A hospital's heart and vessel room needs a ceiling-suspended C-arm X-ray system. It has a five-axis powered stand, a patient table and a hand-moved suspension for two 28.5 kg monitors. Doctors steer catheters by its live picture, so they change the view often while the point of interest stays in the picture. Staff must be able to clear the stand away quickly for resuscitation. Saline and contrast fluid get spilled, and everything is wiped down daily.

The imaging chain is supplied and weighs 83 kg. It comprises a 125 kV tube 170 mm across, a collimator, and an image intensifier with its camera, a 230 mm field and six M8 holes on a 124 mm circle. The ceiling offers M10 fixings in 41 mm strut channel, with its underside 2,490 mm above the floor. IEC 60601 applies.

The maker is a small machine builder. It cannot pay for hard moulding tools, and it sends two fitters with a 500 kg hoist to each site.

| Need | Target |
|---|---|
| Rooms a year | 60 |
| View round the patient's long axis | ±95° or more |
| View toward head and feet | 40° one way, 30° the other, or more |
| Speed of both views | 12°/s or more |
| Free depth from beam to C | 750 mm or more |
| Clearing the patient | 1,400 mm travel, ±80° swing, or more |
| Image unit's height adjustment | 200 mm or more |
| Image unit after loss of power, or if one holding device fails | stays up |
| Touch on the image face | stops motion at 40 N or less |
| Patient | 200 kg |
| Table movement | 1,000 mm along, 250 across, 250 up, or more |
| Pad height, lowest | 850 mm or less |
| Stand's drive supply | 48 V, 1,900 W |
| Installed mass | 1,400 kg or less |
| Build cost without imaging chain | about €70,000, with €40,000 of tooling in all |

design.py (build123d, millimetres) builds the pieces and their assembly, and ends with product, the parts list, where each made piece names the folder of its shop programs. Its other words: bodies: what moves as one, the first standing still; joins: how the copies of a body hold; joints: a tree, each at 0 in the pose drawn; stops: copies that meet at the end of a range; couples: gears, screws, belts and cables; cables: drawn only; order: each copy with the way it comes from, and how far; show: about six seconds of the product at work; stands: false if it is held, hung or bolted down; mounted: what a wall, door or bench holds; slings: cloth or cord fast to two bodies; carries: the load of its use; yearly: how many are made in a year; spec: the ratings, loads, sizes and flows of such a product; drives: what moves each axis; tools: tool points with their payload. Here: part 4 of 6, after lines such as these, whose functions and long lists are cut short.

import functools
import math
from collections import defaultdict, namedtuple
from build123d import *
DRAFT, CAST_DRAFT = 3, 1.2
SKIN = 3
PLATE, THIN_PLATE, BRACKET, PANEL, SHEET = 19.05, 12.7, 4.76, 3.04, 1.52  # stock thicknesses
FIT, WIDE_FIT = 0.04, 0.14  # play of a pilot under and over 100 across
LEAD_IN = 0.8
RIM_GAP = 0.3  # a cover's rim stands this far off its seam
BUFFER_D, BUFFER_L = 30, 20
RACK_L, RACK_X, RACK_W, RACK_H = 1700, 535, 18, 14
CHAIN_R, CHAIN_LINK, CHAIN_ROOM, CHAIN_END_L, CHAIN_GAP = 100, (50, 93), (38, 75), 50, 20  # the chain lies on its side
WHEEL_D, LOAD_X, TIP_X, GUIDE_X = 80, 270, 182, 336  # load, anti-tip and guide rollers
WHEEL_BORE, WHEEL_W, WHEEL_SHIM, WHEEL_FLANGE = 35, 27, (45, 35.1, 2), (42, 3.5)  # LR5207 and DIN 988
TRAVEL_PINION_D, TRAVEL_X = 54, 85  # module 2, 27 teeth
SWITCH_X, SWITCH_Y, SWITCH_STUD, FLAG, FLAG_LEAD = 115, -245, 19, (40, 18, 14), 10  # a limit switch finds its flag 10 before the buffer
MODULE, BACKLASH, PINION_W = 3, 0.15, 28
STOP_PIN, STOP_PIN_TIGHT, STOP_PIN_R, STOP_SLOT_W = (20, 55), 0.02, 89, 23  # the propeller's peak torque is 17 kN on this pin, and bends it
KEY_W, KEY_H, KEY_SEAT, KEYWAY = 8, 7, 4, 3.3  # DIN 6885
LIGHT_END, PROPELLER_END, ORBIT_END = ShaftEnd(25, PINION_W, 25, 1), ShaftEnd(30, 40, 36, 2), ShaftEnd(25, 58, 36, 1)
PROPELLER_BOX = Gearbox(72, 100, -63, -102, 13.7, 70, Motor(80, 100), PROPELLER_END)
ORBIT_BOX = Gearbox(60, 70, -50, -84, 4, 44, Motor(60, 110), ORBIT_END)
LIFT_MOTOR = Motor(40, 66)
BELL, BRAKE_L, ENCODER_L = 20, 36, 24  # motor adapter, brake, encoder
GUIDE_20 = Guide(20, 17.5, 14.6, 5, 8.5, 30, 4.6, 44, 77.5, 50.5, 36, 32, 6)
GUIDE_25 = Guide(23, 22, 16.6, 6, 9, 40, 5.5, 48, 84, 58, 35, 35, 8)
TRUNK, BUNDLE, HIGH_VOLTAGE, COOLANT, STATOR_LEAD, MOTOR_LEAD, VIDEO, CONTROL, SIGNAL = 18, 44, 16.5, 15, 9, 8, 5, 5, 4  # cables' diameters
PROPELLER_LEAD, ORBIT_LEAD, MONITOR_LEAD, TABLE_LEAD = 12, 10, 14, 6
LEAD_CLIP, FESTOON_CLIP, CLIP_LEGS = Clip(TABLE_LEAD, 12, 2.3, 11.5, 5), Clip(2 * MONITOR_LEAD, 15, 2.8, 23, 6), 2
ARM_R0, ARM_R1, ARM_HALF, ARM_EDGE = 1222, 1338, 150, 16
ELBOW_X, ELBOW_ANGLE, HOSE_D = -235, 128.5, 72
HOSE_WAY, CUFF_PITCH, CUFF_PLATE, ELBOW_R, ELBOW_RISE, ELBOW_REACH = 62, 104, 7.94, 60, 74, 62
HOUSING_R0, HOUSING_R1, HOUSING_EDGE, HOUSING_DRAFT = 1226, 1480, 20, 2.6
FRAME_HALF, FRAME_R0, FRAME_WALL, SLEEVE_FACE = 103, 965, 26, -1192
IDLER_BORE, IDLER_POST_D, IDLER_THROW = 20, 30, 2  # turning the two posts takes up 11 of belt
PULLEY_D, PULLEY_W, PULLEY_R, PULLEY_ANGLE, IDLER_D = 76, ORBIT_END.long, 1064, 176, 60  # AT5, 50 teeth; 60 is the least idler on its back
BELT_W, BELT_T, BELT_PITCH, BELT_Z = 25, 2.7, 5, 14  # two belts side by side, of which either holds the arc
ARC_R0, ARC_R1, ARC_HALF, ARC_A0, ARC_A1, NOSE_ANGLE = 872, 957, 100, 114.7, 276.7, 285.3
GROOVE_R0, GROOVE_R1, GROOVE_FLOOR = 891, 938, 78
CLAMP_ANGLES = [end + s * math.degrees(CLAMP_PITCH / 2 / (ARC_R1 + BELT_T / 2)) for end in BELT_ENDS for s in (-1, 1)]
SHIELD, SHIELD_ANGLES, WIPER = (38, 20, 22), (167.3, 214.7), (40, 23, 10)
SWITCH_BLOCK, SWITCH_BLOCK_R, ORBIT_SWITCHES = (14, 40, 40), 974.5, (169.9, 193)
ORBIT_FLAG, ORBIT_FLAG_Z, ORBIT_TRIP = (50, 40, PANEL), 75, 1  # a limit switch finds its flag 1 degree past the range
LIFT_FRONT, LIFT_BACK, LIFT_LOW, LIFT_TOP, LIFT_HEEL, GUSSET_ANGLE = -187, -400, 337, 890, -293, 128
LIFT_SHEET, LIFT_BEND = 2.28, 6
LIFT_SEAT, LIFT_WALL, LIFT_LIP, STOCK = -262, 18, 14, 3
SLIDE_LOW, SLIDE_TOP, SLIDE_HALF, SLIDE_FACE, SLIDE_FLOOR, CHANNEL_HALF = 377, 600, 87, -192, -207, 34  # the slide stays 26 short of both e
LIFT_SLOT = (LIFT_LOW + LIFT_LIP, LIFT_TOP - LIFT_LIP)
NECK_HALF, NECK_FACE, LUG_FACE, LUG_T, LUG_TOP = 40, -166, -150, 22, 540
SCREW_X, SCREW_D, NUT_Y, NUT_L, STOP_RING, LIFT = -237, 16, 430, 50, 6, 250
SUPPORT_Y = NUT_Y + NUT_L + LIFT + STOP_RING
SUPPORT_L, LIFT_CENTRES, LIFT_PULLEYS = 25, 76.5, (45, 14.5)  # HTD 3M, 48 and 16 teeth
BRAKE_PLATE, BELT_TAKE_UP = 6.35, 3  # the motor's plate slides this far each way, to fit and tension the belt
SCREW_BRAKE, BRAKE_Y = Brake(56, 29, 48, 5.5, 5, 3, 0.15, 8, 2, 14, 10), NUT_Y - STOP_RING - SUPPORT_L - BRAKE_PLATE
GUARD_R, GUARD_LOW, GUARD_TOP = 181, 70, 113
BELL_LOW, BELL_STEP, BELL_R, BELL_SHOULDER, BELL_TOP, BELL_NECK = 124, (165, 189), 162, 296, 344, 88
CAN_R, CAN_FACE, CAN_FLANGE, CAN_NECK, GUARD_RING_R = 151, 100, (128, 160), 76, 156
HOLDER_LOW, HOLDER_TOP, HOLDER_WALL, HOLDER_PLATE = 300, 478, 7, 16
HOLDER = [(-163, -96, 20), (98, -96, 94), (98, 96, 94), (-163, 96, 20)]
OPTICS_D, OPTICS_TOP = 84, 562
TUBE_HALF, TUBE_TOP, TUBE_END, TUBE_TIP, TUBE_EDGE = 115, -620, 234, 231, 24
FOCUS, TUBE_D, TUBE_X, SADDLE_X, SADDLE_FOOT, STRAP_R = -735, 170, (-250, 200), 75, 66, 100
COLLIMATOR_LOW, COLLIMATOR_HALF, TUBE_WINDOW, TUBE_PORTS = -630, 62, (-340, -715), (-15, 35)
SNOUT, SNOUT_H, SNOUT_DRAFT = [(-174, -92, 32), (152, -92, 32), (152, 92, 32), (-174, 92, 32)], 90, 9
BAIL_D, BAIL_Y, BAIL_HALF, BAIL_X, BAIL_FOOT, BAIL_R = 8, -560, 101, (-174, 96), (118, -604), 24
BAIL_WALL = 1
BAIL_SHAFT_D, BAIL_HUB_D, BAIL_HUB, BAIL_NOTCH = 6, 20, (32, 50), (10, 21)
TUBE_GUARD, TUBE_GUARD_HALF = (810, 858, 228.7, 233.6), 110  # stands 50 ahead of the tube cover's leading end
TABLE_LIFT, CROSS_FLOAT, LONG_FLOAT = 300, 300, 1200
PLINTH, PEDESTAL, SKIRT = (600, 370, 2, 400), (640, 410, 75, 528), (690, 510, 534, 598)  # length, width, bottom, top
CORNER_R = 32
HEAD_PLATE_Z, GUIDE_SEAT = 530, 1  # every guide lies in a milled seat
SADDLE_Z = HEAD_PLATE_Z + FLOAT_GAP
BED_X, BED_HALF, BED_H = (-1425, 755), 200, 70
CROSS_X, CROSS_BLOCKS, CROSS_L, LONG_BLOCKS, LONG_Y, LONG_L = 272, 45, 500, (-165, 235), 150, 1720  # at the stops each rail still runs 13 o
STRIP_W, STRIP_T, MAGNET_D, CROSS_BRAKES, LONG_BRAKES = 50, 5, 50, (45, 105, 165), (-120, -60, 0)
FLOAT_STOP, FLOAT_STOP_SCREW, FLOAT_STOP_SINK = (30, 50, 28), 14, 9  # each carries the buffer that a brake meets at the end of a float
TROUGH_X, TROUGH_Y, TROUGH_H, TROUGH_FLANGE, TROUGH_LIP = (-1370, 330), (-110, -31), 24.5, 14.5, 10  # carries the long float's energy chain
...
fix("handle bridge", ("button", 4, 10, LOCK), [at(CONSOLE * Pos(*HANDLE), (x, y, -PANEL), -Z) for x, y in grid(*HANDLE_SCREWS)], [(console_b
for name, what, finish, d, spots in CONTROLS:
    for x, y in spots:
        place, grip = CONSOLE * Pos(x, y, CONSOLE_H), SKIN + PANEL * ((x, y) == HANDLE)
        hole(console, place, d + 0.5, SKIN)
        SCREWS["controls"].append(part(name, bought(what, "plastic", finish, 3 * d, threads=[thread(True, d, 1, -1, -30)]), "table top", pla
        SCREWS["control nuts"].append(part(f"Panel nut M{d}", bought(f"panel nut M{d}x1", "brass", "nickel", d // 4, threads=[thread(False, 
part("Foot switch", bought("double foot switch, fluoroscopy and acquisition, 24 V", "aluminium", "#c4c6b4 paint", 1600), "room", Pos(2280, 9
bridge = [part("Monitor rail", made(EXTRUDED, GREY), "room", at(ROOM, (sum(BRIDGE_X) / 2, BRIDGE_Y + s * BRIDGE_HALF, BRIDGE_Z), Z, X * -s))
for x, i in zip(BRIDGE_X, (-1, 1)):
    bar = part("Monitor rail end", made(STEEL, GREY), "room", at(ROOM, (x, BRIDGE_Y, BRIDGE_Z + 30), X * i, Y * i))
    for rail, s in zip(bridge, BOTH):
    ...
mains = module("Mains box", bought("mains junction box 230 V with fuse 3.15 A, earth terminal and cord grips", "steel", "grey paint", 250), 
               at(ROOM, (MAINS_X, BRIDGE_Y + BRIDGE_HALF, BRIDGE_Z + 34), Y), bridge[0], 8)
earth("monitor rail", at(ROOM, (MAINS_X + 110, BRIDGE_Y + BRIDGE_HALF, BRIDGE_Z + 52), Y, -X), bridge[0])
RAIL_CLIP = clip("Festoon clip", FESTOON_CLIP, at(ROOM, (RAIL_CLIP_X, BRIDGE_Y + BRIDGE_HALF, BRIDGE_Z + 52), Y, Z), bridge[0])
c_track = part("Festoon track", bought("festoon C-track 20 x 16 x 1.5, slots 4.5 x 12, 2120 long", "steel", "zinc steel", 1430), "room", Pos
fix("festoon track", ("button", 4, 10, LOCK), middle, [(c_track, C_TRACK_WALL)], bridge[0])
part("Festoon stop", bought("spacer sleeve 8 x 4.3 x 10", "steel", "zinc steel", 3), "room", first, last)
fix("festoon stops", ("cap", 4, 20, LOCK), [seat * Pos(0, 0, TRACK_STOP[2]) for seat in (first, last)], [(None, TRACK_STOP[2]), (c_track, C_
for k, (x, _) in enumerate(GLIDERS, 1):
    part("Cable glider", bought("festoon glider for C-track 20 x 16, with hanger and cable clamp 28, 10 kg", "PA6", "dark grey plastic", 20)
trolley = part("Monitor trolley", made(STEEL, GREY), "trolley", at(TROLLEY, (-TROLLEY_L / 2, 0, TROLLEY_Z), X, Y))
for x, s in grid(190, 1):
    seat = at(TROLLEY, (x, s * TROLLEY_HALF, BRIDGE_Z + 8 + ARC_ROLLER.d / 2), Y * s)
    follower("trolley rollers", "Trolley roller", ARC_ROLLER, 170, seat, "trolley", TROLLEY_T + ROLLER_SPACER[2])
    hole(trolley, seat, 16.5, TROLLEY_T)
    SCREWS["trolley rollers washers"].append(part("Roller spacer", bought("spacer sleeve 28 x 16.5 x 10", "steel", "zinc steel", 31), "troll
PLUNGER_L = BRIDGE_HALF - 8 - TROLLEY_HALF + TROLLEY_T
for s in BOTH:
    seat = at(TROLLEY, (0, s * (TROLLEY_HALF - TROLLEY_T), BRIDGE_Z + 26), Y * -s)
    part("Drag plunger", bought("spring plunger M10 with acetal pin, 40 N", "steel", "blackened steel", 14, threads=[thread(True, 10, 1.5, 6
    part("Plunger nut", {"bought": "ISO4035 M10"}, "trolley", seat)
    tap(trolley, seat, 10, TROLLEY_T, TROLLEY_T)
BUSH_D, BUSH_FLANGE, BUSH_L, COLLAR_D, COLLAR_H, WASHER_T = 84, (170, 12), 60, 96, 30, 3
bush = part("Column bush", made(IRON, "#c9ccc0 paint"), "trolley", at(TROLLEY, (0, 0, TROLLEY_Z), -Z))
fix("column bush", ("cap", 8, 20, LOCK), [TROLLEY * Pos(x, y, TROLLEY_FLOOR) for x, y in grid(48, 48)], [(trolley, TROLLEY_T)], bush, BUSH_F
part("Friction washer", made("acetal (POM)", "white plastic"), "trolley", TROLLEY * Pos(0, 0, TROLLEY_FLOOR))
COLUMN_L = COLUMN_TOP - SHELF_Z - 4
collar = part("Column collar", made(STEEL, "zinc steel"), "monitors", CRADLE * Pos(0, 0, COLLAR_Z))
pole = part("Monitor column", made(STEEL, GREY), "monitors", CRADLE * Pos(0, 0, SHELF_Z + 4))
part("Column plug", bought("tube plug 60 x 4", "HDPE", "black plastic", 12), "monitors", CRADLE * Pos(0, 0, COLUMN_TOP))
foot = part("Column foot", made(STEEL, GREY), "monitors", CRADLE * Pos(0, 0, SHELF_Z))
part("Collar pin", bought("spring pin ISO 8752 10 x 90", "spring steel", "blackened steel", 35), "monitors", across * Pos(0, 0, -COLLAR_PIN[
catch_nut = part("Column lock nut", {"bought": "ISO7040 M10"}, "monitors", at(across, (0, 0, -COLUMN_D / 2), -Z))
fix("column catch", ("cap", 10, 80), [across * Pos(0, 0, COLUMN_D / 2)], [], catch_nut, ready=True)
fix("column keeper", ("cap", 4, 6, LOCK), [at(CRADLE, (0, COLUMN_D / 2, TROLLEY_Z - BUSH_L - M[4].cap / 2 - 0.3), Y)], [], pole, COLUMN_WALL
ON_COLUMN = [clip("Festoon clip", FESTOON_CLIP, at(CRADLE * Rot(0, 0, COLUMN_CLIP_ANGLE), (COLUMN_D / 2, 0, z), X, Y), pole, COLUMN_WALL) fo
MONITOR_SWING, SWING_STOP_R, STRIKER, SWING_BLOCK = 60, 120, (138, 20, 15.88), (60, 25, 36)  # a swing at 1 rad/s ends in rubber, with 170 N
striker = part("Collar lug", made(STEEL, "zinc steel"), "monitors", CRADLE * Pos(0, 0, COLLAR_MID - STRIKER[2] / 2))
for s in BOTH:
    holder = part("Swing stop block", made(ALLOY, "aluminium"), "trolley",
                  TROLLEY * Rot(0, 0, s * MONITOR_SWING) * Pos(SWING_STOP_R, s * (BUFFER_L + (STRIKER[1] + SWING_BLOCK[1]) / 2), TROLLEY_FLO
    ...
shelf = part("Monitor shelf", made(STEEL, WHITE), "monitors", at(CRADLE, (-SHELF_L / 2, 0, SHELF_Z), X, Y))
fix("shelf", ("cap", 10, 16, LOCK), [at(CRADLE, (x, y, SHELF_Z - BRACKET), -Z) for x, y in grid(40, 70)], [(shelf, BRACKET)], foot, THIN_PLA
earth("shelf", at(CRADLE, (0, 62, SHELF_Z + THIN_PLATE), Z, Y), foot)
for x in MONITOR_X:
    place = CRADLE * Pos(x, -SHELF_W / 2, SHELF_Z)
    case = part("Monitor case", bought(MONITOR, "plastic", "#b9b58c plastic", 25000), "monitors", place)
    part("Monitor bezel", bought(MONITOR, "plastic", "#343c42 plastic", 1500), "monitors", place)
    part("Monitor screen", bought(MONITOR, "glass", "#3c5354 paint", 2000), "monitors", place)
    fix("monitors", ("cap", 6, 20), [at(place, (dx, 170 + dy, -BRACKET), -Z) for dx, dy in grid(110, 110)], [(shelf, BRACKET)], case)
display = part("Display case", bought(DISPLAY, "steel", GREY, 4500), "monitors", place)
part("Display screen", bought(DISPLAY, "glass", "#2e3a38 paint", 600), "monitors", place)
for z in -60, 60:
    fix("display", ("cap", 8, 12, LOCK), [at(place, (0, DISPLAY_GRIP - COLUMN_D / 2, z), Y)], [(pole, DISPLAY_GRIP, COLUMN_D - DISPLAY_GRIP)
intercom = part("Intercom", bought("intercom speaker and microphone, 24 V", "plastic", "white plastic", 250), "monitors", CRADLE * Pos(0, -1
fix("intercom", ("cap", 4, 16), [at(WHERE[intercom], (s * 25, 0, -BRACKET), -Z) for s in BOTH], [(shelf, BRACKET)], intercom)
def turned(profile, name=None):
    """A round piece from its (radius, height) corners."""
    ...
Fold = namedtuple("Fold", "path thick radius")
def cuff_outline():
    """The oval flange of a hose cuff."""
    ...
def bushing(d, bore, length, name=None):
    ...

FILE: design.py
def make_groove_wiper():
    with BuildPart() as wiper:
        with BuildSketch():
            RectangleRounded(*WIPER[:2], 1)
        extrude(amount=WIPER[2])
    return wiper.part


def make_switch_block():
    with BuildPart() as holder:
        Box(*SWITCH_BLOCK, align=ON)
        drilled("Switch block")
    return holder.part


def make_orbit_flag():
    with BuildPart() as flag:
        with BuildSketch():
            RectangleRounded(*ORBIT_FLAG[:2], 3)
        extrude(amount=ORBIT_FLAG[2])
        drilled("Orbit flag")
    return flag.part


CLAMP_GROOVE = (2 * BELT_Z + BELT_W + 1, 1.2)  # squeezes the belts by 0.3


def make_belt_comb():
    with BuildPart() as comb:
        with BuildSketch():
            RectangleRounded(*CLAMP[:2], 2)
            with GridLocations(BELT_PITCH, 2 * BELT_Z, COMB_TEETH, 2):
                RectangleRounded(COMB_SLOT, BELT_W + 1, 0.5, mode=Mode.SUBTRACT)
        extrude(amount=COMB_T)
        drilled("Belt comb")
    return comb.part


def make_belt_clamp():
    with BuildPart() as clamp:
        Box(*CLAMP, align=ON)
        Box(2 * CLAMP[0], *CLAMP_GROOVE, align=ON, mode=Mode.SUBTRACT)
        drilled("Belt clamp")
    return clamp.part


def make_arc_nose():
    sweep_angle = NOSE_ANGLE - ARC_A1
    with BuildPart() as nose:
        extrude(outline([(ARC_R0, 0), (ARC_R1, 0), (*polar(ARC_R0 + 18, sweep_angle), 6), (*polar(ARC_R0, sweep_angle), 0, -ARC_R0)]), ARC_HALF, both=True)
        groove = outline([(GROOVE_R0, -1), (GROOVE_R1, -1), (*polar(GROOVE_R0, 5.9), 0, -GROOVE_R0)])
        for s in BOTH:
            extrude(Pos(0, 0, s * (GROOVE_FLOOR + 4)) * groove, ARC_HALF, Z * s, mode=Mode.SUBTRACT)
        extrude(outline([(ARC_R0 + 4, -1), (ARC_R1 - 5, -1), (*polar(ARC_R0 + 14, 8.2), 3), (*polar(ARC_R0 + 4, 8.2), 0, -ARC_R0)]), 62, both=True, mode=Mode.SUBTRACT)
        drilled("Arc nose")
    return nose.part


# ---------------------------------------------------------------- made pieces: lift and intensifier

LIFT_TIP, LIFT_FLOOR, SADDLE_R = LIFT_FRONT - 9, LIFT_SEAT + 4, ARC_R0 + 4
LIFT_FRAME = [(LIFT_HEEL, LIFT_LOW, 6), (LIFT_TIP, LIFT_LOW, 5), (LIFT_TIP, LIFT_LOW + LIFT_LIP, 5), (LIFT_FLOOR, LIFT_LOW + LIFT_LIP, 4),
              (LIFT_FLOOR, LIFT_TOP - LIFT_LIP, 4), (LIFT_TIP, LIFT_TOP - LIFT_LIP, 5), (LIFT_TIP, LIFT_TOP, 5), (LIFT_BACK + 2, LIFT_TOP, 5), (LIFT_BACK + 2, 872, 5),
              (*polar(ARC_R0 - 14, ARC_A0 - 0.2), 4), (*polar(ARC_R0 - 14, 116.6), 4), (*polar(SADDLE_R, 117.9), 6, SADDLE_R), (*polar(SADDLE_R, GUSSET_ANGLE), 6)]
LIFT_POCKET = [(LIFT_SEAT - LIFT_WALL - 2, 363, 8), (LIFT_SEAT - LIFT_WALL - 2, 872, 8), (-328, 872, 8), (-328, 800, 10), (-346, 768, 10), (*polar(ARC_R0 - 30, 118), 10), (*polar(ARC_R0 - 30, 126.5), 8)]
LIFT_SEAT_Y = (LIFT_LOW + LIFT_LIP + 3, LIFT_TOP - LIFT_LIP - 3)
BELT_WINDOW, BELT_WINDOW_Y, LIFT_WAY = (52, 70, 8), 780, (-284, 14)
hole(lift, at(SIDE, (LIFT_WAY[0], LIFT_LOW, 0), -Y), LIFT_WAY[1], 55, "blind")
BRAKE_RELIEF, BRAKE_RELIEF_Y, BRAKE_RELIEF_DEEP, BRAKE_WAY = (44, 44, 8), 378, 5, (389, -38)  # room for the screw's brake, and its lead's way
hole(lift, at(SIDE, (LIFT_SEAT, *BRAKE_WAY), X), 8, LIFT_WALL + 2)


def lift_frame_form():
    with BuildPart() as form:
        add(pan(LIFT_FRAME, FRAME_HALF + STOCK, 2, CAST_DRAFT, both=True))
        add(pan(LIFT_POCKET, FRAME_HALF + 4 * STOCK, 2, -CAST_DRAFT, both=True), mode=Mode.SUBTRACT)
    return form.part


def make_lift_frame():
    with BuildPart() as frame:
        add(lift_frame_form())
        Box(4 * ARC_R1, 4 * ARC_R1, 2 * FRAME_HALF, mode=Mode.INTERSECT)
        extrude(sector(ARC_R0, ARC_R1, 116, GUSSET_ANGLE + 2), 2 * FRAME_HALF, both=True, mode=Mode.SUBTRACT)
        add(block((LIFT_SEAT, 0), LIFT_SEAT_Y, (-ARM_HALF, ARM_HALF)), mode=Mode.SUBTRACT)
        for y, size, deep in (BELT_WINDOW_Y, BELT_WINDOW, LIFT_WALL + 5), (BRAKE_RELIEF_Y, BRAKE_RELIEF, BRAKE_RELIEF_DEEP):
            with BuildSketch(Plane.YZ.offset(LIFT_SEAT)):
                with Locations((y, 0)):
                    RectangleRounded(*size)
            extrude(amount=-deep, mode=Mode.SUBTRACT)
        drilled("Lift frame")
    return frame.part


LUG_PAD = (HOLDER_TOP + 4, LUG_TOP + 2)


def make_lift_slide():
    back = LIFT_SEAT + GUIDE_20.top
    with BuildPart() as slide:
        add(block((back, SLIDE_FACE), (SLIDE_LOW, SLIDE_TOP), (-SLIDE_HALF, SLIDE_HALF)))
        add(block((back, NECK_FACE), (SLIDE_LOW, SLIDE_TOP), (-NECK_HALF, NECK_HALF)))
        add(block((back, LUG_FACE), LUG_PAD, (-NECK_HALF, NECK_HALF)))
        add(block((back, SLIDE_FLOOR), (SLIDE_LOW, SLIDE_TOP), (-CHANNEL_HALF, CHANNEL_HALF)), mode=Mode.SUBTRACT)
        drilled("Lift slide")
    return slide.part


def washer(d, bore, thick):
    with BuildPart() as ring:
        with BuildSketch():
            Circle(d / 2)
            Circle(bore / 2, mode=Mode.SUBTRACT)
        extrude(amount=thick)
    return ring.part


def make_lift_stop_ring():
    return washer(34, 22, STOP_RING)


def make_lift_motor_plate():
    with BuildPart() as plate:
        with BuildSketch():
            with Locations((21, 0)):
                RectangleRounded(LIFT_CENTRES + 48, 62, 4, align=(Align.MAX, Align.CENTER))
            SlotCenterToCenter(2 * BELT_TAKE_UP, 24, mode=Mode.SUBTRACT)
            with Locations(*PLATE_SLOTS):
                SlotCenterToCenter(2 * BELT_TAKE_UP, 4.8, mode=Mode.SUBTRACT)
            with Locations((-LIFT_CENTRES, 0)):
                Circle(12, mode=Mode.SUBTRACT)
        extrude(amount=BRACKET)
        drilled("Lift motor plate")
    return plate.part


def make_screw_brake_plate():
    """The brake's disc rubs on its underside."""
    with BuildPart() as plate:
        with BuildSketch():
            with Locations((2, 0)):
                RectangleRounded(53, 62, 3)
            Circle(SCREW_BRAKE.hub_d / 2 + 0.5, mode=Mode.SUBTRACT)
        extrude(amount=BRAKE_PLATE)
        drilled("Screw brake plate")
    return plate.part


WRAP_HALF = FRAME_HALF + LIFT_SHEET
LIFT_FOLDS = {s: Fold([(LIFT_BACK, -s * WRAP_HALF), (LIFT_FRONT, -s * WRAP_HALF), (LIFT_FRONT, -s * 0.3)][::s], LIFT_SHEET, LIFT_BEND) for s in BOTH}


def gusset_height(x):
    """The height of the slanted underside of the lift at x."""
    tip = polar(SADDLE_R, GUSSET_ANGLE)
    return LIFT_LOW + (x - LIFT_HEEL) * (tip[1] - LIFT_LOW) / (tip[0] - LIFT_HEEL)


def lift_cover(name, side):
    with BuildPart() as cover:
        extrude(strip(*LIFT_FOLDS[side]), LIFT_TOP - LIFT_LOW, Z)
        with BuildSketch(Plane.XZ):
            Polygon((LIFT_BACK, 0), (LIFT_HEEL, 0), (LIFT_BACK, gusset_height(LIFT_BACK) - LIFT_LOW), align=None)
        extrude(amount=ARM_HALF, both=True, mode=Mode.SUBTRACT)
        with BuildSketch(Plane.YZ.offset(LIFT_FRONT)):
            with Locations((0, LIFT_SLOT[0] - LIFT_LOW)):
                RectangleRounded(2 * NECK_HALF + 6, LIFT_SLOT[1] - LIFT_SLOT[0], 4, align=(Align.CENTER, Align.MIN))
        extrude(amount=-2 * LIFT_SHEET, mode=Mode.SUBTRACT)
        drilled(name)
    return cover.part


def make_near_lift_cover():
    return lift_cover("Near lift cover", 1)


def make_far_lift_cover():
    return lift_cover("Far lift cover", -1)


def make_cover_bar():
    with BuildPart() as bar:
        with Locations((0, 6, 0)):
            Box(*COVER_BAR, align=ON)
        drilled("Cover bar")
    return bar.part


def make_gusset_cover():
    x, r = LIFT_BACK - 1.5, ARC_R0 - 0.5
    with BuildPart() as cover:
        extrude(outline([(x, gusset_height(x), 2), (x, math.sqrt(r**2 - x**2), 2, r), (*polar(r, GUSSET_ANGLE), 2)]), LIFT_SHEET, Z)
        drilled("Gusset cover")
    return cover.part


holder_form = functools.partial(pan, HOLDER, HOLDER_TOP - HOLDER_LOW + STOCK, 2, CAST_DRAFT)
holder_room = functools.partial(pan, HOLDER, HOLDER_TOP - HOLDER_LOW - HOLDER_PLATE + HOLDER_WALL, HOLDER_WALL + 5, CAST_DRAFT, HOLDER_WALL, 1)
OPTICS_HOLE = OPTICS_D + 2


def make_intensifier_holder():
    with BuildPart() as holder:
        with Locations((0, 0, HOLDER_LOW)):
            add(holder_form())
            add(holder_room(), mode=Mode.SUBTRACT)
        split(bisect_by=Plane.XY.offset(HOLDER_TOP), keep=Keep.BOTTOM)
        add(block((LUG_FACE, LUG_FACE + LUG_T), (-NECK_HALF, NECK_HALF), (HOLDER_TOP, LUG_TOP)))
        with Locations((0, 0, HOLDER_TOP)):
            Hole(OPTICS_HOLE / 2)
        drilled("Intensifier holder")
    return holder.part


def make_trim_weight():
    with BuildPart() as weight:
        with BuildSketch():
            add(outline([(-105, -80, 8), (82, -80, 78), (82, 80, 78), (-105, 80, 8)]))
            Circle(OPTICS_HOLE / 2, mode=Mode.SUBTRACT)
        extrude(amount=THIN_PLATE)
        drilled("Trim weight")
    return weight.part


GRID_D, GRID_T = 276, 4


def make_grid_ring():
    with BuildPart() as ring:
        add(washer(2 * CAN_R + 2, GRID_D - 8, LIFT_SHEET))
        drilled("Grid ring")
    return ring.part


def dome(side, wall=0.0, foot=0.0):
    """A round form from the corners (radius, height, corner radius) of its side, rim first; with wall, the room inside it."""
    (r0, z0, _), (r1, z1, _) = side[:2]
    drop = foot + wall
    with BuildPart() as form:
        with BuildSketch(Plane.XZ):
            add(outline([(-wall, z0 - drop), (r0 + (r0 - r1) * drop / (z1 - z0), z0 - drop), *side[1:], (-wall, side[-1][1])], wall))
        revolve(axis=Axis.Z)
    return form.part


BELL_SIDE = [(GUARD_R, BELL_LOW, 0), (GUARD_R - (BELL_STEP[0] - BELL_LOW) * BELL_LEAN, BELL_STEP[0], 10), (BELL_R, BELL_STEP[1], 6),
             (BELL_R - (BELL_SHOULDER - BELL_STEP[1]) * BELL_LEAN, BELL_SHOULDER, 12), (BELL_NECK, BELL_TOP, 8)]
GUARD_SIDE = [(GUARD_R, 0, 0), (GUARD_R - 2.5, GUARD_TOP - GUARD_LOW, 10)]
BELL_GAP, BELL_CUT = 1.5, HOLDER_LOW - 3


def make_intensifier_cover():
    with BuildPart() as bell:
        add(dome(BELL_SIDE))
        add(dome(BELL_SIDE, SKIN, 1), mode=Mode.SUBTRACT)
        extrude(Pos(0, 0, BELL_CUT) * outline(HOLDER, -BELL_GAP), BELL_TOP, Z, mode=Mode.SUBTRACT)
        drilled("Intensifier cover")
    return bell.part


def make_collision_guard():
    with BuildPart() as guard:
        add(dome(GUARD_SIDE))
        add(dome(GUARD_SIDE, SKIN, 1), mode=Mode.SUBTRACT)
    return guard.part


def make_optics_cover():
    corners = [(x - math.copysign(4, x), y - math.copysign(4, y), r - 4) for x, y, r in HOLDER]
    with BuildPart() as cover:
        add(pan(corners, OPTICS_TOP - HOLDER_TOP, 8, 0.5))
        add(pan(corners, OPTICS_TOP - HOLDER_TOP, 8, 0.5, SKIN, 1), mode=Mode.SUBTRACT)
        add(block((NECK_FACE, LUG_FACE), (-NECK_HALF - 1, NECK_HALF + 1), (-1, LUG_PAD[1] + 1 - HOLDER_TOP)), mode=Mode.SUBTRACT)
        Hole(22)
        drilled("Optics cover")
    return cover.part


# ---------------------------------------------------------------- made pieces: tube end

SADDLE_FEET = [-math.sqrt(ARC_R0**2 - (SADDLE_X + s * PLATE / 2) ** 2) - FOCUS for s in (-1, 1)]  # heights of the foot's two edges


def saddle_blank():
    half, low = TUBE_HALF - SKIN, SADDLE_FEET[0] - 1.5
    with BuildSketch() as blank:
        add(outline([(-SADDLE_FOOT, low), (SADDLE_FOOT, low), (SADDLE_FOOT, -112, 10), (half, -62, 10), (half, -1), (-half, -1), (-half, -62, 10), (-SADDLE_FOOT, -112, 10)]))
        Circle(TUBE_D / 2, mode=Mode.SUBTRACT)
    return blank.sketch


def make_tube_saddle():
    with BuildPart() as saddle:
        extrude(saddle_blank(), PLATE, Z)
        split(bisect_by=Plane((0, SADDLE_FEET[0], 0), z_dir=(0, PLATE, SADDLE_FEET[0] - SADDLE_FEET[1])))
        drilled("Tube saddle")
    return saddle.part


def make_tube_clamp():
    with BuildPart() as strap:
        with BuildSketch() as section:
            Circle(STRAP_R)
            RectangleRounded(220, 90, 3)
            fillet([v for v in section.vertices() if abs(Vector(v).length - STRAP_R) < 0.01], 8)
            Circle(TUBE_D / 2, mode=Mode.SUBTRACT)
            split(bisect_by=Plane((0, 1, 0), z_dir=Y))
        extrude(amount=PLATE)
        drilled("Tube clamp")
    return strap.part


TUBE_COVER_R = ARC_R0 - 3
TUBE_COVER = [(*polar(TUBE_COVER_R, TUBE_TIP), 29, TUBE_COVER_R), (TUBE_END, -math.sqrt(TUBE_COVER_R**2 - TUBE_END**2), 30), (TUBE_END, TUBE_TOP, 34), (-385, TUBE_TOP, 200, 500)]
tube_cover_form = functools.partial(pan, TUBE_COVER, TUBE_HALF, TUBE_EDGE, HOUSING_DRAFT)
TUBE_NOTCHES = [((-150, 90), (-880, -840), SADDLE_FOOT + 3), ((-130, 135), (TUBE_TOP - 15, TUBE_TOP + 10), COLLIMATOR_HALF + 3)]


def tube_cover(name, side):
    with BuildPart() as cover:
        add(tube_cover_form())
        add(tube_cover_form(wall=SKIN, foot=1), mode=Mode.SUBTRACT)
        split(bisect_by=Plane.XY.offset(RIM_GAP))
        for xs, ys, deep in TUBE_NOTCHES:
            add(block(xs, ys, (-1, deep)), mode=Mode.SUBTRACT)
        if side < 0:
            mirror(about=Plane.XY, mode=Mode.REPLACE)
        drilled(name)
    return cover.part


def make_near_tube_cover():
    return tube_cover("Near tube cover", 1)


def make_far_tube_cover():
    return tube_cover("Far tube cover", -1)


def make_tube_guard():
    with BuildPart() as guard:
        extrude(sector(*TUBE_GUARD), TUBE_GUARD_HALF, both=True)
        add(tube_cover_form(wall=-0.01, both=True), mode=Mode.SUBTRACT)
    return guard.part


snout_form = functools.partial(pan, SNOUT, SNOUT_H, 12, SNOUT_DRAFT)


def make_collimator_cover():
    with BuildPart() as cover:
        add(snout_form())
        add(snout_form(wall=SKIN, foot=1), mode=Mode.SUBTRACT)
        with Locations((BAIL_FOOT[0], 0)):  # slips over the shafts of the bail's switches
            Box(BAIL_NOTCH[0], 2 * BAIL_HALF, BAIL_NOTCH[1], align=ON, mode=Mode.SUBTRACT)
        drilled("Collimator cover")
    return cover.part


BAIL_SIDE = [Vector(*BAIL_FOOT) - BAIL_LEG * 5, Vector(BAIL_X[1], BAIL_Y), Vector(BAIL_X[0], BAIL_Y)]
BAIL = [p + Z * BAIL_HALF for p in BAIL_SIDE] + [p - Z * BAIL_HALF for p in BAIL_SIDE[::-1]]


def make_guard_bail():
    with BuildPart() as bail:
        with BuildLine():
            FilletPolyline(*BAIL, radius=BAIL_R)
        with BuildSketch(Plane(BAIL[0], z_dir=BAIL_LEG)):
            Circle(BAIL_D / 2)
            Circle(BAIL_D / 2 - BAIL_WALL, mode=Mode.SUBTRACT)
        sweep()
    return bail.part


# ---------------------------------------------------------------- made pieces: table


def guide_seats(gauge, wide):
    """The sides of the two seats of a pair of guides: the first guide lies against its seat's inner shoulder, the second is set to it."""
    return [(gauge - wide / 2, gauge + wide / 2 + 1), (-gauge - wide / 2 - 1, wide / 2 + 1 - gauge)]

CROSS_BLOCK_SEATS, CROSS_RAIL_SEATS, LONG_BLOCK_SEATS, LONG_RAIL_SEATS = (guide_seats(gauge, wide) for gauge in (CROSS_X, LONG_Y) for wide in (GUIDE_25.block_w, GUIDE_25.wide))


def plate_outline(cover):
    return outline(oblong(cover[0] - 2 * SHEET, cover[1] - 2 * SHEET - 1, CORNER_R + 2))


def table_plate(name, cover, *seats):
    with BuildPart() as plate:
        extrude(plate_outline(cover), PLATE, Z)
        for seat in seats:
            add(seat, mode=Mode.SUBTRACT)
        drilled(name)
    return plate.part


def make_table_base_plate():
    return table_plate("Table base plate", PLINTH)


def make_table_head_plate():
    return table_plate("Table head plate", PEDESTAL, *(block(xs, (-PEDESTAL[1], PEDESTAL[1]), (PLATE - GUIDE_SEAT, PLATE)) for xs in CROSS_BLOCK_SEATS))


def make_table_saddle():
    return table_plate("Table saddle", SKIRT, *(block(xs, (-SKIRT[1], SKIRT[1]), (0, GUIDE_SEAT)) for xs in CROSS_RAIL_SEATS),
                       *(block((-SKIRT[0], SKIRT[0]), ys, (PLATE - GUIDE_SEAT, PLATE)) for ys in LONG_BLOCK_SEATS))


def half_fold(size):
    x, y = size[0] / 2, size[1] / 2
    return Fold([(-x, -0.5), (-x, -y), (x, -y), (x, -0.5)], SHEET, CORNER_R)


def half_cover(name, size):
    with BuildPart() as cover:
        extrude(strip(*half_fold(size)), size[3] - size[2], Z)
        drilled(name)
    return cover.part


def make_plinth_half():
    return half_cover("Plinth half", PLINTH)


def make_pedestal_cover():
    return half_cover("Pedestal cover", PEDESTAL)


def make_saddle_skirt():
    return half_cover("Saddle skirt", SKIRT)


def make_table_frame():
    with BuildPart() as bed:
        with BuildSketch(Plane.YZ.offset(BED_X[0])):
            Polygon(*BED_SECTION, align=None)
            for cell in BED_CELLS:
                Polygon(*cell, align=None, mode=Mode.SUBTRACT)
        extrude(amount=BED_X[1] - BED_X[0])
        add([block(BED_X, ys, (0, GUIDE_SEAT)) for ys in LONG_RAIL_SEATS], mode=Mode.SUBTRACT)
        drilled("Table frame")
    return bed.part


def make_float_stop():
    with BuildPart() as stop:
        Box(*FLOAT_STOP, align=ON)
        drilled("Float stop")
    return stop.part


STRIP_L = LONG_FLOAT + LONG_BRAKES[-1] - LONG_BRAKES[0] + MAGNET_D - 2


def make_brake_strip():
    with BuildPart() as track:
        Box(STRIP_L, STRIP_W, STRIP_T)
    return track.part


TROUGH_FOLD = Fold([(TROUGH_Y[0] - TROUGH_FLANGE, TROUGH_H - SHEET), (TROUGH_Y[0], TROUGH_H - SHEET), (TROUGH_Y[0], 0), (TROUGH_Y[1], 0), (TROUGH_Y[1], TROUGH_LIP)], SHEET, 2)
TOW_FOLD = Fold([(TOW_Y[0], 0), (TOW_Y[1], 0), (TOW_Y[1], TOW_TOP - SADDLE_Z - PLATE), (TOW_Y[2], TOW_TOP - SADDLE_Z - PLATE)], SHEET, SHEET)


def make_chain_trough():
    with BuildPart() as trough:
        extrude(strip(*TROUGH_FOLD), TROUGH_X[1] - TROUGH_X[0], Z)
        drilled("Chain trough")
    return trough.part


def make_tow_bracket():
    with BuildPart() as bracket:
        extrude(strip(*TOW_FOLD), FLOAT_CHAIN_END[0], Z)
        drilled("Tow bracket")
    return bracket.part


def make_frame_end_plate():
    with BuildPart() as plate:
        with BuildSketch():
            RectangleRounded(2 * BED_HALF, BED_H - 1, 3)
        extrude(amount=LIFT_SHEET)
        drilled("Frame end plate")
    return plate.part


def make_accessory_rail():
    with BuildPart() as rail:
        Box(*SIDE_RAIL)
        drilled("Accessory rail")
    return rail.part


CONSOLE_FOLD = Fold([polar(-CONSOLE_W - 24, CONSOLE_TILT), (0, 0), (0, 38)], PANEL, 4)


def make_console_bracket():
    with BuildPart() as bracket:
        extrude(strip(*CONSOLE_FOLD), CONSOLE_L, Z)
        drilled("Console bracket")
    return bracket.part


HANDLE_LEG = [(HANDLE_BRIDGE[0] / 2 + HANDLE_FOOT, PANEL), (HANDLE_BRIDGE[0] / 2, PANEL), (HANDLE_BRIDGE[0] / 2, HANDLE_BRIDGE[2])]
HANDLE_FOLD = Fold(HANDLE_LEG + [(-x, y) for x, y in HANDLE_LEG[::-1]], PANEL, PANEL)


def make_handle_bridge():
    with BuildPart() as hat:
        extrude(strip(*HANDLE_FOLD), HANDLE_BRIDGE[1], Z)
        drilled("Handle bridge")
    return hat.part


console_form = functools.partial(pan, oblong(CONSOLE_L, CONSOLE_W, 26), CONSOLE_H, 20)


def make_console_cover():
    with BuildPart() as cover:
        add(console_form())
        add(console_form(wall=SKIN, foot=1), mode=Mode.SUBTRACT)
        split(bisect_by=Plane.XY.offset(CONSOLE_RIM_GAP))
        drilled("Console cover")
    return cover.part


# ---------------------------------------------------------------- made pieces: monitor suspension


def make_monitor_rail():
    with BuildPart() as rail:
        with BuildSketch(Plane.YZ):
            Polygon(*BRIDGE_SECTION, align=None)
        extrude(amount=(BRIDGE_X[1] - BRIDGE_X[0]) / 2, both=True)
        drilled("Monitor rail")
    return rail.part


def make_monitor_rail_end():
    with BuildPart() as bar:
        with BuildSketch():
            RectangleRounded(2 * BRIDGE_HALF, 60, 3)
        extrude(amount=BRACKET)
        drilled("Monitor rail end")
    return bar.part


TROLLEY_FOLD = Fold([(-TROLLEY_HALF, TROLLEY_TOP - TROLLEY_Z), (-TROLLEY_HALF, 0), (TROLLEY_HALF, 0), (TROLLEY_HALF, TROLLEY_TOP - TROLLEY_Z)], TROLLEY_T, 15)
SHELF_FOLD = Fold([(SHELF_W / 2, -SHELF_LIP), (SHELF_W / 2, 0), (-SHELF_W / 2, 0), (-SHELF_W / 2, -SHELF_LIP)], BRACKET, 6)


def make_monitor_trolley():
    with BuildPart() as trolley:
        extrude(strip(*TROLLEY_FOLD), TROLLEY_L, Z)
        add(rod(COLUMN_D + 4, (0, -1, TROLLEY_L / 2), (0, 2 * TROLLEY_T, TROLLEY_L / 2)), mode=Mode.SUBTRACT)
        drilled("Monitor trolley")
    return trolley.part


BUSH_BORE = COLUMN_D + 0.3
BUSH_PROFILE = [(BUSH_FLANGE[0] / 2 - 1, 0), (BUSH_FLANGE[0] / 2, 1), (BUSH_FLANGE[0] / 2, BUSH_FLANGE[1] - 1), (BUSH_FLANGE[0] / 2 - 1, BUSH_FLANGE[1]),
                (BUSH_D / 2 + 10, BUSH_FLANGE[1]), (BUSH_D / 2, BUSH_FLANGE[1] + 14), (BUSH_D / 2, BUSH_L - 3), (BUSH_D / 2 - 3, BUSH_L)]


def make_column_bush():
    with BuildPart() as bush:
        with BuildSketch(Plane.XZ):
            Polygon(*BUSH_PROFILE, (BUSH_BORE / 2, BUSH_L), (BUSH_BORE / 2, 0), align=None)
        revolve(axis=Axis.Z)
        drilled("Column bush")
    return bush.part


def make_friction_washer():
    return washer(COLLAR_D, COLUMN_D + 0.6, WASHER_T)


COLLAR = (COLLAR_D, COLUMN_D + 0.2, COLLAR_H)


def make_column_collar():
    return bushing(*COLLAR, "Column collar")


def make_collar_lug():
    with BuildPart() as lug:
        with BuildSketch():
            RectangleRounded(*STRIKER[:2], 3, align=(Align.MIN, Align.CENTER))
            Circle(COLLAR_D / 2, mode=Mode.SUBTRACT)
        extrude(amount=STRIKER[2])
    return lug.part


def make_swing_stop_block():
    with BuildPart() as holder:
        Box(*SWING_BLOCK, align=ON)
        drilled("Swing stop block")
    return holder.part


def make_monitor_column():
    with BuildPart() as pole:
        add(washer(COLUMN_D, COLUMN_D - 2 * COLUMN_WALL, COLUMN_L))
        drilled("Monitor column")
    return pole.part


def make_column_foot():
    with BuildPart() as foot:
        with BuildSketch():
            RectangleRounded(112, 172, 12)
            Circle(COLUMN_D / 2 + 0.15, mode=Mode.SUBTRACT)
        extrude(amount=THIN_PLATE)
        drilled("Column foot")
    return foot.part


def make_monitor_shelf():
    with BuildPart() as shelf:
        extrude(strip(*SHELF_FOLD), SHELF_L, Z)
        drilled("Monitor shelf")
    return shelf.part


# ---------------------------------------------------------------- bought pieces


def socket_screw(profile, key, deep):
    with BuildPart() as screw:
        add(turned(profile))
        with BuildSketch(Plane.XY.offset(profile[-1][1])):
            RegularPolygon(key / 2, 6, major_radius=False)
        extrude(amount=-deep, mode=Mode.SUBTRACT)
    return screw.part


def shank(d, length):
    c = min(0.6, 0.12 * d)
    return [(0, -length), (d / 2 - c, -length), (d / 2, c - length), (d / 2, 0)]


def make_cap_screw(d, length):
    r = M[d].cap / 2
    return socket_screw([*shank(d, length), (r, 0), (r, 0.9 * d), (r - 0.1 * d, d), (0, d)], M[d].key, 0.55 * d)


def make_button_screw(d, length):
    r, h = M[d].button / 2, 0.55 * d
    return socket_screw([*shank(d, length), (r, 0), (r, 0.15 * h), (0.9 * r, 0.4 * h), (0.45 * r, h), (0, h)], M[d].button_key, 0.6 * h)


def make_set_screw(d, length):
    return socket_screw([*shank(d, length), (0, 0)], d / 2, d / 2)


def make_nut(d, flats, high):
    with BuildPart() as nut:
        with BuildSketch():
            RegularPolygon(flats / 2, 6, major_radius=False)
            Circle(d / 2, mode=Mode.SUBTRACT)
        extrude(amount=high)
    return nut.part


def make_lock_nut():
    with BuildPart() as nut:
        add(make_nut(10, 16, 8.4))
        add(turned([(5, 8.4), (7.5, 8.4), (7.5, 10.3), (6.4, 11.4), (5, 11.4)]))
    return nut.part


def make_standoff(d, length):
    with BuildPart() as post:
        with BuildSketch():
            RegularPolygon(M[d].cap / 2, 6, major_radius=False)
        extrude(amount=length)
        Cylinder(d / 2, 1.5 * d, align=UNDER)
        with Locations((0, 0, length)):
            Hole(d / 2, min(2 * d, length - 1))
    return post.part


def make_dowel(d=8):
    return turned([(0, 0), (3.4, 0), (d / 2, 1.6), (d / 2, 28.4), (3.4, 30), (0, 30)])


def make_diamond_pin():
    with BuildPart() as pin:
        add(make_dowel(7.98))
        with BuildSketch(Plane.XY.offset(12)):
            Circle(5)
            Polygon((3, 0), (0, 6), (-3, 0), (0, -6), align=None, mode=Mode.SUBTRACT)
        extrude(amount=18, mode=Mode.SUBTRACT)
    return pin.part


def make_propeller_stop_pin():
    r, length = (STOP_PIN[0] + STOP_PIN_TIGHT) / 2, STOP_PIN[1]
    return turned([(0, 0), (r - LEAD_IN, 0), (r, 3), (r, length - 3), (r - LEAD_IN, length), (0, length)])


def make_buffer(length, d=BUFFER_D, stud_d=8, stud_l=14):
    return turned([*shank(stud_d, stud_l), (d / 2, 0), (d / 2, length - 2), (d / 2 - 2, length), (0, length)])


def make_follower(size):
    r, neck, top = size.d / 2, 0.7 * size.thread, size.collar + size.wide
    return socket_screw([*shank(size.thread, size.stud), (neck, 0), (neck, size.collar), (r - 0.6, size.collar), (r, size.collar + 0.6), (r, top - 0.6), (r - 0.6, top), (0, top)],
                        size.thread / 2, 5)


def make_carriage_wheel():
    r, b = WHEEL_D / 2, WHEEL_BORE / 2
    side = [(b, 1), (b + 1, 0), (b + 5.5, 0), (b + 5.5, 0.5), (r - 1, 0.5), (r, 1.5)]
    return turned(side + [(x, WHEEL_W - z) for x, z in side[::-1]])


def make_drag_plunger():
    return socket_screw([(0, -PLUNGER_L), (2.5, -PLUNGER_L), (2.5, -25), (5, -25), (5, 6), (0, 6)], 5, 4)


def make_limit_switch():
    with BuildPart() as switch:
        add(turned([*shank(12, SWITCH_STUD), (6, 28), (0, 28)]))
        with BuildSketch():
            RegularPolygon(8.5, 6, major_radius=False)
        extrude(amount=4)
    return switch.part


def make_cable_tie():
    loop = [(-TRUNK / 2, 0), (TRUNK / 2, 0), (TRUNK / 2, CUFF_PLATE + TRUNK + 0.5, 8), (-TRUNK / 2, CUFF_PLATE + TRUNK + 0.5, 8)]
    with BuildPart() as tie:
        with BuildSketch(Plane.XZ):
            add(outline(loop, -1.3))
            add(outline(loop), mode=Mode.SUBTRACT)
        extrude(amount=2.4, both=True)
        Box(8, 7.9, 5.6, align=UNDER)
    return tie.part


def make_chain_end():
    with BuildPart() as bracket:
        Box(CHAIN_END_L, *CHAIN_LINK)
        Box(CHAIN_END_L, *CHAIN_ROOM, mode=Mode.SUBTRACT)
        drilled("Chain end")
    return bracket.part


def make_float_chain_end():
    with BuildPart() as bracket:
        Box(*FLOAT_CHAIN_END)
        fillet(bracket.edges().filter_by(Axis.X), 2)
        Cylinder(TABLE_LEAD / 2, FLOAT_CHAIN_END[0], rotation=(0, 90, 0), mode=Mode.SUBTRACT)
        drilled("Float chain end")
    return bracket.part


def make_clip(size, name):
    with BuildPart() as band:
        with BuildSketch(Plane.XZ):
            with Locations((-size.reach, 0)):
                Rectangle(size.reach + size.wide / 2, CLIP_LEGS, align=(Align.MIN, Align.MIN))
            with Locations((-size.reach, size.d / 2 + size.wall)):
                Circle(size.d / 2 + size.wall - 0.1)
                Circle(size.d / 2, mode=Mode.SUBTRACT)
        extrude(amount=size.wide / 2, both=True)
        drilled(name)
    return band.part


def make_festoon_track():
    with BuildPart() as track:
        with BuildSketch(Plane.YZ):
            with Locations((0, -C_TRACK[1] / 2)):
                RectangleRounded(*C_TRACK, C_TRACK_WALL)
                Rectangle(*(side - 2 * C_TRACK_WALL for side in C_TRACK), mode=Mode.SUBTRACT)
                Rectangle(C_TRACK_SLOT, C_TRACK[1], align=(Align.CENTER, Align.MAX), mode=Mode.SUBTRACT)
        extrude(amount=(BRIDGE_X[1] - BRIDGE_X[0]) / 2, both=True)
        with BuildSketch():
            with GridLocations(C_TRACK_PITCH, 0, C_TRACK_SCREWS, 1):
                SlotOverall(C_TRACK_HOLE_L, M[4].clear)
        extrude(amount=-C_TRACK_WALL, mode=Mode.SUBTRACT)
    return track.part


GLIDER_SHOE, GLIDER_GROOVE, GLIDER_NECK, HANGER_D, HANGER_RING = (40, 16.4, 12.6), (9, 3), (30, 8, 24), 6, (37, 29, 12)


def make_cable_glider():
    lips, drop = C_TRACK_WALL - C_TRACK[1], FESTOON_Z - BRIDGE_Z
    with BuildPart() as glider:
        with Locations((0, 0, lips)):
            Box(*GLIDER_SHOE, align=ON)
            Box(*GLIDER_NECK, align=UNDER)
            Cylinder(HANGER_D / 2, lips - drop, align=UNDER)
        with Locations((0, 0, lips + GLIDER_SHOE[2])):  # passes the heads of the track's screws
            Box(GLIDER_SHOE[0], *GLIDER_GROOVE, align=UNDER, mode=Mode.SUBTRACT)
        with Locations(Plane((0, 0, drop), z_dir=X)):
            Cylinder(HANGER_RING[0] / 2, HANGER_RING[2])
            Cylinder(HANGER_RING[1] / 2, HANGER_RING[2], mode=Mode.SUBTRACT)
    return glider.part


def make_travel_rack():
    with BuildPart() as rack:  # drawn to its pitch line, as is its pinion
        Box(RACK_L, RACK_W, RACK_H, align=ON)
        drilled("Travel rack")
    return rack.part


def keyed(profile, bore):
    with BuildPart() as wheel:
        add(turned([(bore / 2, 0), *profile, (bore / 2, profile[-1][1])]))
        add(block((0, bore / 2 + KEYWAY), (-KEY_W / 2, KEY_W / 2), (0, profile[-1][1])), mode=Mode.SUBTRACT)
    return wheel.part


def make_travel_pinion():
    return keyed([(TRAVEL_PINION_D / 2 - 0.3, 0), (TRAVEL_PINION_D / 2 - 0.3, PINION_W)], LIGHT_END.d)


def make_orbit_pulley():
    r = PULLEY_D / 2
    lane = [(r + 4, 0), (r + 4, 2), (r, 2), (r, PULLEY_W / 2 - 1), (r + 4, PULLEY_W / 2 - 1)]
    return keyed(lane + [(x, PULLEY_W - z) for x, z in lane[::-1]], ORBIT_END.d)


def flat_bar(length, width, height):
    """A key, or a length of tape."""
    with BuildPart() as bar:
        with BuildSketch():
            Rectangle(length, width)
        extrude(amount=height)
    return bar.part


def make_gearbox(box, name):
    middle, near = -box.thick / 2, math.copysign(box.half, -box.offset)
    with BuildPart() as case:
        with BuildSketch():
            with Locations((0, (near + box.beyond) / 2)):
                RectangleRounded(2 * box.half, abs(box.beyond - near), 11)
        extrude(amount=-box.thick)
        Cylinder((box.pilot - FIT) / 2, 3, align=ON)
        add(rod(box.motor.frame - 2, (box.half - 12, box.offset, middle), (box.half + BELL, box.offset, middle)))
        add(rod(2 * abs(box.offset) - 16, (0, 0, middle - 13), (0, 0, middle + 13)), mode=Mode.SUBTRACT)
        add(rod(box.end.d + 5.06, (0, 0, 6 - box.thick), (0, 0, 4)), mode=Mode.SUBTRACT)
        add(rod(23, (-24.05, box.offset, middle), (24.05, box.offset, middle)), mode=Mode.SUBTRACT)
        add(rod(14.06, (6 - box.half, box.offset, middle), (box.half + BELL, box.offset, middle)), mode=Mode.SUBTRACT)
        if box is ORBIT_BOX:  # the worm's free end comes out here
            add(rod(SCREW_BRAKE.bore + 0.06, (-box.half - 1, box.offset, middle), (7 - box.half, box.offset, middle)), mode=Mode.SUBTRACT)
        drilled(name)
    return case.part


def make_gearbox_output(box, name):
    seat, middle, wheel, end = box.end.d / 2, -box.thick / 2, abs(box.offset) - 10.3, box.shoulder + box.end.long - 0.5
    r = seat + 2.5
    with BuildPart() as shaft:  # the worm wheel is drawn as its blank
        add(turned([(0, 6.5 - box.thick), (r, 6.5 - box.thick), (r, middle - 12.95), (wheel, middle - 12.95), (wheel, middle + 12.95), (r, middle + 12.95), (r, box.shoulder),
                    (seat - 0.01, box.shoulder), (seat - 0.01, end - LEAD_IN), (seat - LEAD_IN, end), (0, end)]))
        for s in BOTH[: box.end.keys]:
            with BuildSketch(Plane((s * (seat - KEY_SEAT), 0, box.shoulder + box.end.long / 2), Z, X * s)):
                Rectangle(box.end.key, KEY_W)
            extrude(amount=KEY_H, mode=Mode.SUBTRACT)
        drilled(name)
    return shaft.part


def motor_shaft(size):
    return 8 if size is LIFT_MOTOR else 14


def make_stator(size, name=None):
    with BuildPart() as stator:
        with BuildSketch():
            RectangleRounded(size.frame, size.frame, 0.45 * size.frame if size is LIFT_MOTOR else 8)
        extrude(amount=-size.long)
        if size is LIFT_MOTOR:
            Box(52, 52, 5, align=UNDER)
        with Locations((size.frame / 2, 0, 18 - size.long)):  # keyed socket for power, brake and encoder
            Box(28, 20, 24)
        add(rod(0.55 * size.frame + 1, (0, 0, -10), (0, 0, 8 - size.long)), mode=Mode.SUBTRACT)
        Hole(motor_shaft(size) / 2 + 0.03)
        drilled(name)
    return stator.part


def make_rotor(size, box=None):
    with BuildPart() as rotor:
        add(rod(motor_shaft(size), (0, 0, -size.long - BRAKE_L * (1 + (box is PROPELLER_BOX)) - 14), (0, 0, 2 * box.half + BELL - 8 if box else 30)))
        add(rod(0.55 * size.frame, (0, 0, -10.1), (0, 0, 8.1 - size.long)))
        if box:  # the worm, drawn as its blank
            add(rod(20, (0, 0, box.half + BELL - 24), (0, 0, box.half + BELL + 24)))
            if box is ORBIT_BOX:  # its free end carries the second brake
                add(rod(SCREW_BRAKE.bore, (0, 0, 2 * box.half + BELL - 9), (0, 0, 2 * box.half + BELL + SCREW_BRAKE.long - 4)))
        else:  # a flat for the pulley's set screw
            add(block((-5, -3.5), (-4, 4), (10, 18)), mode=Mode.SUBTRACT)
    return rotor.part


def make_brake(size, d=0):
    r, bore = (d or size.frame - 2) / 2, motor_shaft(size) / 2 + 0.03
    return turned([(bore, -size.long - BRAKE_L), (r, -size.long - BRAKE_L), (r, -size.long), (bore, -size.long)])


def make_encoder(size):
    r, bore, top = size.frame / 2 - 4, motor_shaft(size) / 2 + 0.03, -size.long - BRAKE_L
    return turned([(0, top - ENCODER_L), (r - 2, top - ENCODER_L), (r, top - ENCODER_L + 2), (r, top), (bore, top), (bore, top - 16), (0, top - 16)])


def make_potentiometer():
    return turned([(0, 0), (14, 0), (14, 6), (11, 6), (11, 28), (0, 28)])


def make_module(size, name):
    with BuildPart() as unit:
        Box(size[0], size[1] - 10, 4, align=ON)
        with BuildSketch():
            RectangleRounded(size[0] - 24, size[1], 4)
        extrude(amount=size[2])
        drilled(name)
    return unit.part


def make_outer_ring(ring, name):
    p, h, c, r = ring.pitch / 2 + 0.25, 0.707 * ring.roller, ring.wide / 2, (ring.outer - FIT) / 2
    return turned([(p, 0), (r - 1, 0), (r, 1), (r, ring.wide - 1), (r - 1, ring.wide), (p, ring.wide), (p, c + h), (p + h, c), (p, c - h)], name)


def make_inner_ring(ring, name):
    p, h, c = ring.pitch / 2, 0.707 * ring.roller, ring.wide / 2  # the rollers are drawn as one ridge
    return turned([(ring.bore / 2, 0), (p - 0.25, 0), (p - 0.25, c - h), (p + 0.2, c - h), (p + h + 0.2, c), (p + 0.2, c + h), (p - 0.25, c + h), (p - 0.25, ring.wide), (ring.bore / 2, ring.wide)], name)


def rail_bar(size, length, play):
    w, n, h = size.wide / 2 + play, size.waist / 2 + play, size.high
    side = [(w, -play), (w, 0.45 * h), (n, 0.58 * h), (n, 0.68 * h), (w, 0.8 * h), (w, h + play)]
    with BuildPart() as bar:
        with BuildSketch(Plane.YZ):
            Polygon(*side, *((-y, z) for y, z in side[::-1]), align=None)
        extrude(amount=length / 2, both=True)
    return bar.part


def make_profile_rail(size, length, name):
    with BuildPart() as rail:
        add(rail_bar(size, length, 0))
        drilled(name)
    return rail.part


def make_guide_block(size, name):
    with BuildPart() as carriage:
        with Locations((0, 0, size.gap)):
            Box(size.steel_l, size.block_w, size.top - size.gap, align=ON)
            Box(size.block_l, size.block_w - 1.5, size.top - size.gap - 1.5, align=ON)
        add(rail_bar(size, size.block_l, 0.05), mode=Mode.SUBTRACT)
        drilled(name)
    return carriage.part


def make_hose_cuff(name, high):
    with BuildPart() as cuff:
        extrude(cuff_outline(), 8, Z)
        Cylinder(HOSE_D / 2 + 4, high, align=ON)
        Hole(HOSE_WAY / 2)
        drilled(name)
    return cuff.part


def make_hose_elbow(bend):
    with BuildPart() as elbow:
        with BuildLine():
            FilletPolyline((0, 0, 12), (0, 0, ELBOW_RISE), elbow_mouth(bend).position, radius=ELBOW_R / math.tan(math.radians(bend / 2)))
        with BuildSketch(Plane.XY.offset(12)):
            Circle(HOSE_D / 2 + 3)
            Circle(HOSE_WAY / 2, mode=Mode.SUBTRACT)
        sweep()
    return elbow.part


def make_sleeve_keypad():
    with BuildPart() as pad:
        with BuildSketch():
            RectangleRounded(110, 90, 4)
        extrude(amount=1.5)
        with BuildSketch(Plane.XY.offset(1.5)):
            with GridLocations(33, 38, 3, 2):
                RectangleRounded(24, 26, 4)
        extrude(amount=0.5)
    return pad.part


def make_idler_bearing():
    h, b = IDLER_W / 2, IDLER_BORE / 2
    return turned([(b, -h), (13.5, -h), (13.5, -12), (21, -12), (21, 12), (13.5, 12), (13.5, h), (b, h)])


def make_idler_roller():
    h = PULLEY_W / 2 - 1
    return turned([(18, -h), (IDLER_D / 2, -h), (IDLER_D / 2, h), (18, h), (18, 12.05), (21.03, 12.05), (21.03, -12.05), (18, -12.05)])


def make_orbit_belt():
    """The run that lies on the arc's back."""
    with BuildPart() as belt:
        extrude(sector(ARC_R1, ARC_R1 + BELT_T, CLAMP_ANGLES[0] - 1.2, CLAMP_ANGLES[-1] + 1.2), BELT_W / 2, both=True)
        for angle in CLAMP_ANGLES:
            with BuildSketch(Plane(polar(ARC_R1 + COMB_T, angle, 0), polar(1, angle + 90, 0), polar(-1, angle, 0))):
                Rectangle(CLAMP[0] + 4, CLAMP[1])
                with GridLocations(BELT_PITCH, 0, COMB_TEETH, 1):
                    Rectangle(COMB_SLOT - 0.1, BELT_W + 2, mode=Mode.SUBTRACT)
            extrude(amount=COMB_T + 1, mode=Mode.SUBTRACT)
    return belt.part


def make_orbit_belt_loop():
    """The bight of the same belt that the idlers lift over the pulley."""
    with BuildPart() as belt:
        with BuildSketch():
            with Locations((PULLEY_R, 0)):
                add(sector(PULLEY_D / 2, PULLEY_D / 2 + BELT_T, 0, 90))
            with Locations((IDLER_X, PULLEY_D / 2)):
                Rectangle(PULLEY_R - IDLER_X, BELT_T, align=Align.MIN)
            with Locations((IDLER_X, IDLER_Y)):
                add(sector(IDLER_D / 2, IDLER_D / 2 + BELT_T, 180, 270))
            mirror(about=Plane.XZ)
        extrude(amount=BELT_W / 2, both=True)
    return belt.part

def make_lift_ball_screw():
    low, high, stub, tip = NUT_Y - STOP_RING, SUPPORT_Y + SUPPORT_L, SCREW_BRAKE.bore / 2, BRAKE_Y - SCREW_BRAKE.hub_l - 3
    with BuildPart() as screw:
        add(turned([(0, tip), (stub - 0.5, tip), (stub, tip + 0.5), (stub, BRAKE_Y + 1), (6, BRAKE_Y + 1), (6, low), (SCREW_D / 2, low), (SCREW_D / 2, SUPPORT_Y), (6, SUPPORT_Y),
                    (6, high + 10), (5, high + 10), (5, high + 30), (0, high + 30)]))
        add(block((-5, 5), (-6, -4.5), (high + 11, high + 18)), mode=Mode.SUBTRACT)  # a flat for the pulley's set screw
        with Locations(SPINDLE.inverse() * WHERE["Brake key-1"]):
            Box(*BRAKE_KEY, align=ON, mode=Mode.SUBTRACT)
    return screw.part


BRAKE_KEY = (8, SCREW_BRAKE.key, SCREW_BRAKE.key)  # DIN 6885


def make_screw_brake_body(size=SCREW_BRAKE):
    low = size.disc + size.armature + size.gap
    with BuildPart() as body:
        with Locations((0, 0, low)):
            Cylinder(size.d / 2, size.long - low, align=ON)
        Hole(size.hub_d / 2 + 0.5)
        with PolarLocations(size.pcd / 2, 3, 90):
            Cylinder(size.sleeve / 2, low, align=ON)
            Hole(1.6)
    return body.part


def make_screw_brake_armature(size=SCREW_BRAKE):
    with BuildPart() as armature:
        with BuildSketch(Plane.XY.offset(size.disc)):
            Circle(size.d / 2 - 0.5)
            Circle(size.hub_d / 2 + 0.5, mode=Mode.SUBTRACT)
            with PolarLocations(size.pcd / 2, 3, 90):
                Circle(size.sleeve / 2 + 0.2, mode=Mode.SUBTRACT)
        extrude(amount=size.armature)
    return armature.part


def make_screw_brake_disc(size=SCREW_BRAKE):
    with BuildPart() as disc:
        Cylinder((size.pcd - size.sleeve) / 2 - 1, size.disc, align=ON)
        Cylinder(size.hub_d / 2, size.hub_l, align=ON)
        Hole(size.bore / 2)
        Box(size.key, (size.bore + size.key) / 2, size.hub_l, align=(Align.CENTER, Align.MIN, Align.MIN), mode=Mode.SUBTRACT)
    return disc.part


def make_lift_ball_nut():
    with BuildPart() as nut:
        add(block((-20, SLIDE_FLOOR - SCREW_X), (-26, 26), (0, NUT_L)))
        Hole(SCREW_D / 2)
        drilled("Lift ball nut")
    return nut.part


def make_screw_support(name):
    with BuildPart() as support:
        add(block((LIFT_SEAT - SCREW_X, 18), (-30, 30), (0, SUPPORT_L)))
        add(rod(21, (0, 0, 0), (0, 0, SUPPORT_L)), mode=Mode.SUBTRACT)
        add(rod(26.06, (0, 0, 3.95), (0, 0, SUPPORT_L - 3.95)), mode=Mode.SUBTRACT)
        drilled(name)
    return support.part


def make_support_bearing():
    return turned([(6, 0), (9.5, 0), (9.5, 4), (13, 4), (13, SUPPORT_L - 4), (9.5, SUPPORT_L - 4), (9.5, SUPPORT_L), (6, SUPPORT_L)])


def make_timing_pulley(d, bore, name):
    r, b = d / 2, bore / 2
    return turned([(b, 0), (b + 5, 0), (b + 5, 8), (r + 2, 8), (r + 2, 9), (r, 9), (r, 20), (r + 2, 20), (r + 2, 21), (b, 21)], name)


def make_lift_belt():
    big, small = (d / 2 for d in LIFT_PULLEYS)
    lean = 90 + math.degrees(math.asin((big - small) / LIFT_CENTRES))
    with BuildPart() as belt:
        with BuildSketch():
            for more, mode in (1.8, Mode.ADD), (0, Mode.SUBTRACT):
                a, b = polar(big + more, lean, 0), polar(small + more, lean, 0) - X * LIFT_CENTRES
                with BuildLine():
                    Line(a, b)
                    ThreePointArc(b, (-LIFT_CENTRES - small - more, 0), (b.X, -b.Y))
                    Line((b.X, -b.Y), (a.X, -a.Y))
                    ThreePointArc((a.X, -a.Y), (big + more, 0), a)
                make_face(mode=mode)
        extrude(amount=9)
    return belt.part


def make_lift_bellows(low, top, cloth):
    high = top - low - cloth
    pleats = [(BELLOWS_X[k % 2], low + high * min(max(k - 1, 0) / (2 * BELLOWS_FOLDS), 1)) for k in range(2 * BELLOWS_FOLDS + 3)]
    with BuildPart() as bellows:
        with BuildSketch():
            for (a, y), (b, z) in zip(pleats, pleats[1:]):
                Polygon(*[(a, y), (b, z), (b, z + cloth), (a, y + cloth)][:: 1 if a < b else -1], align=None)
        extrude(amount=NECK_HALF + 8, both=True)
    return bellows.part
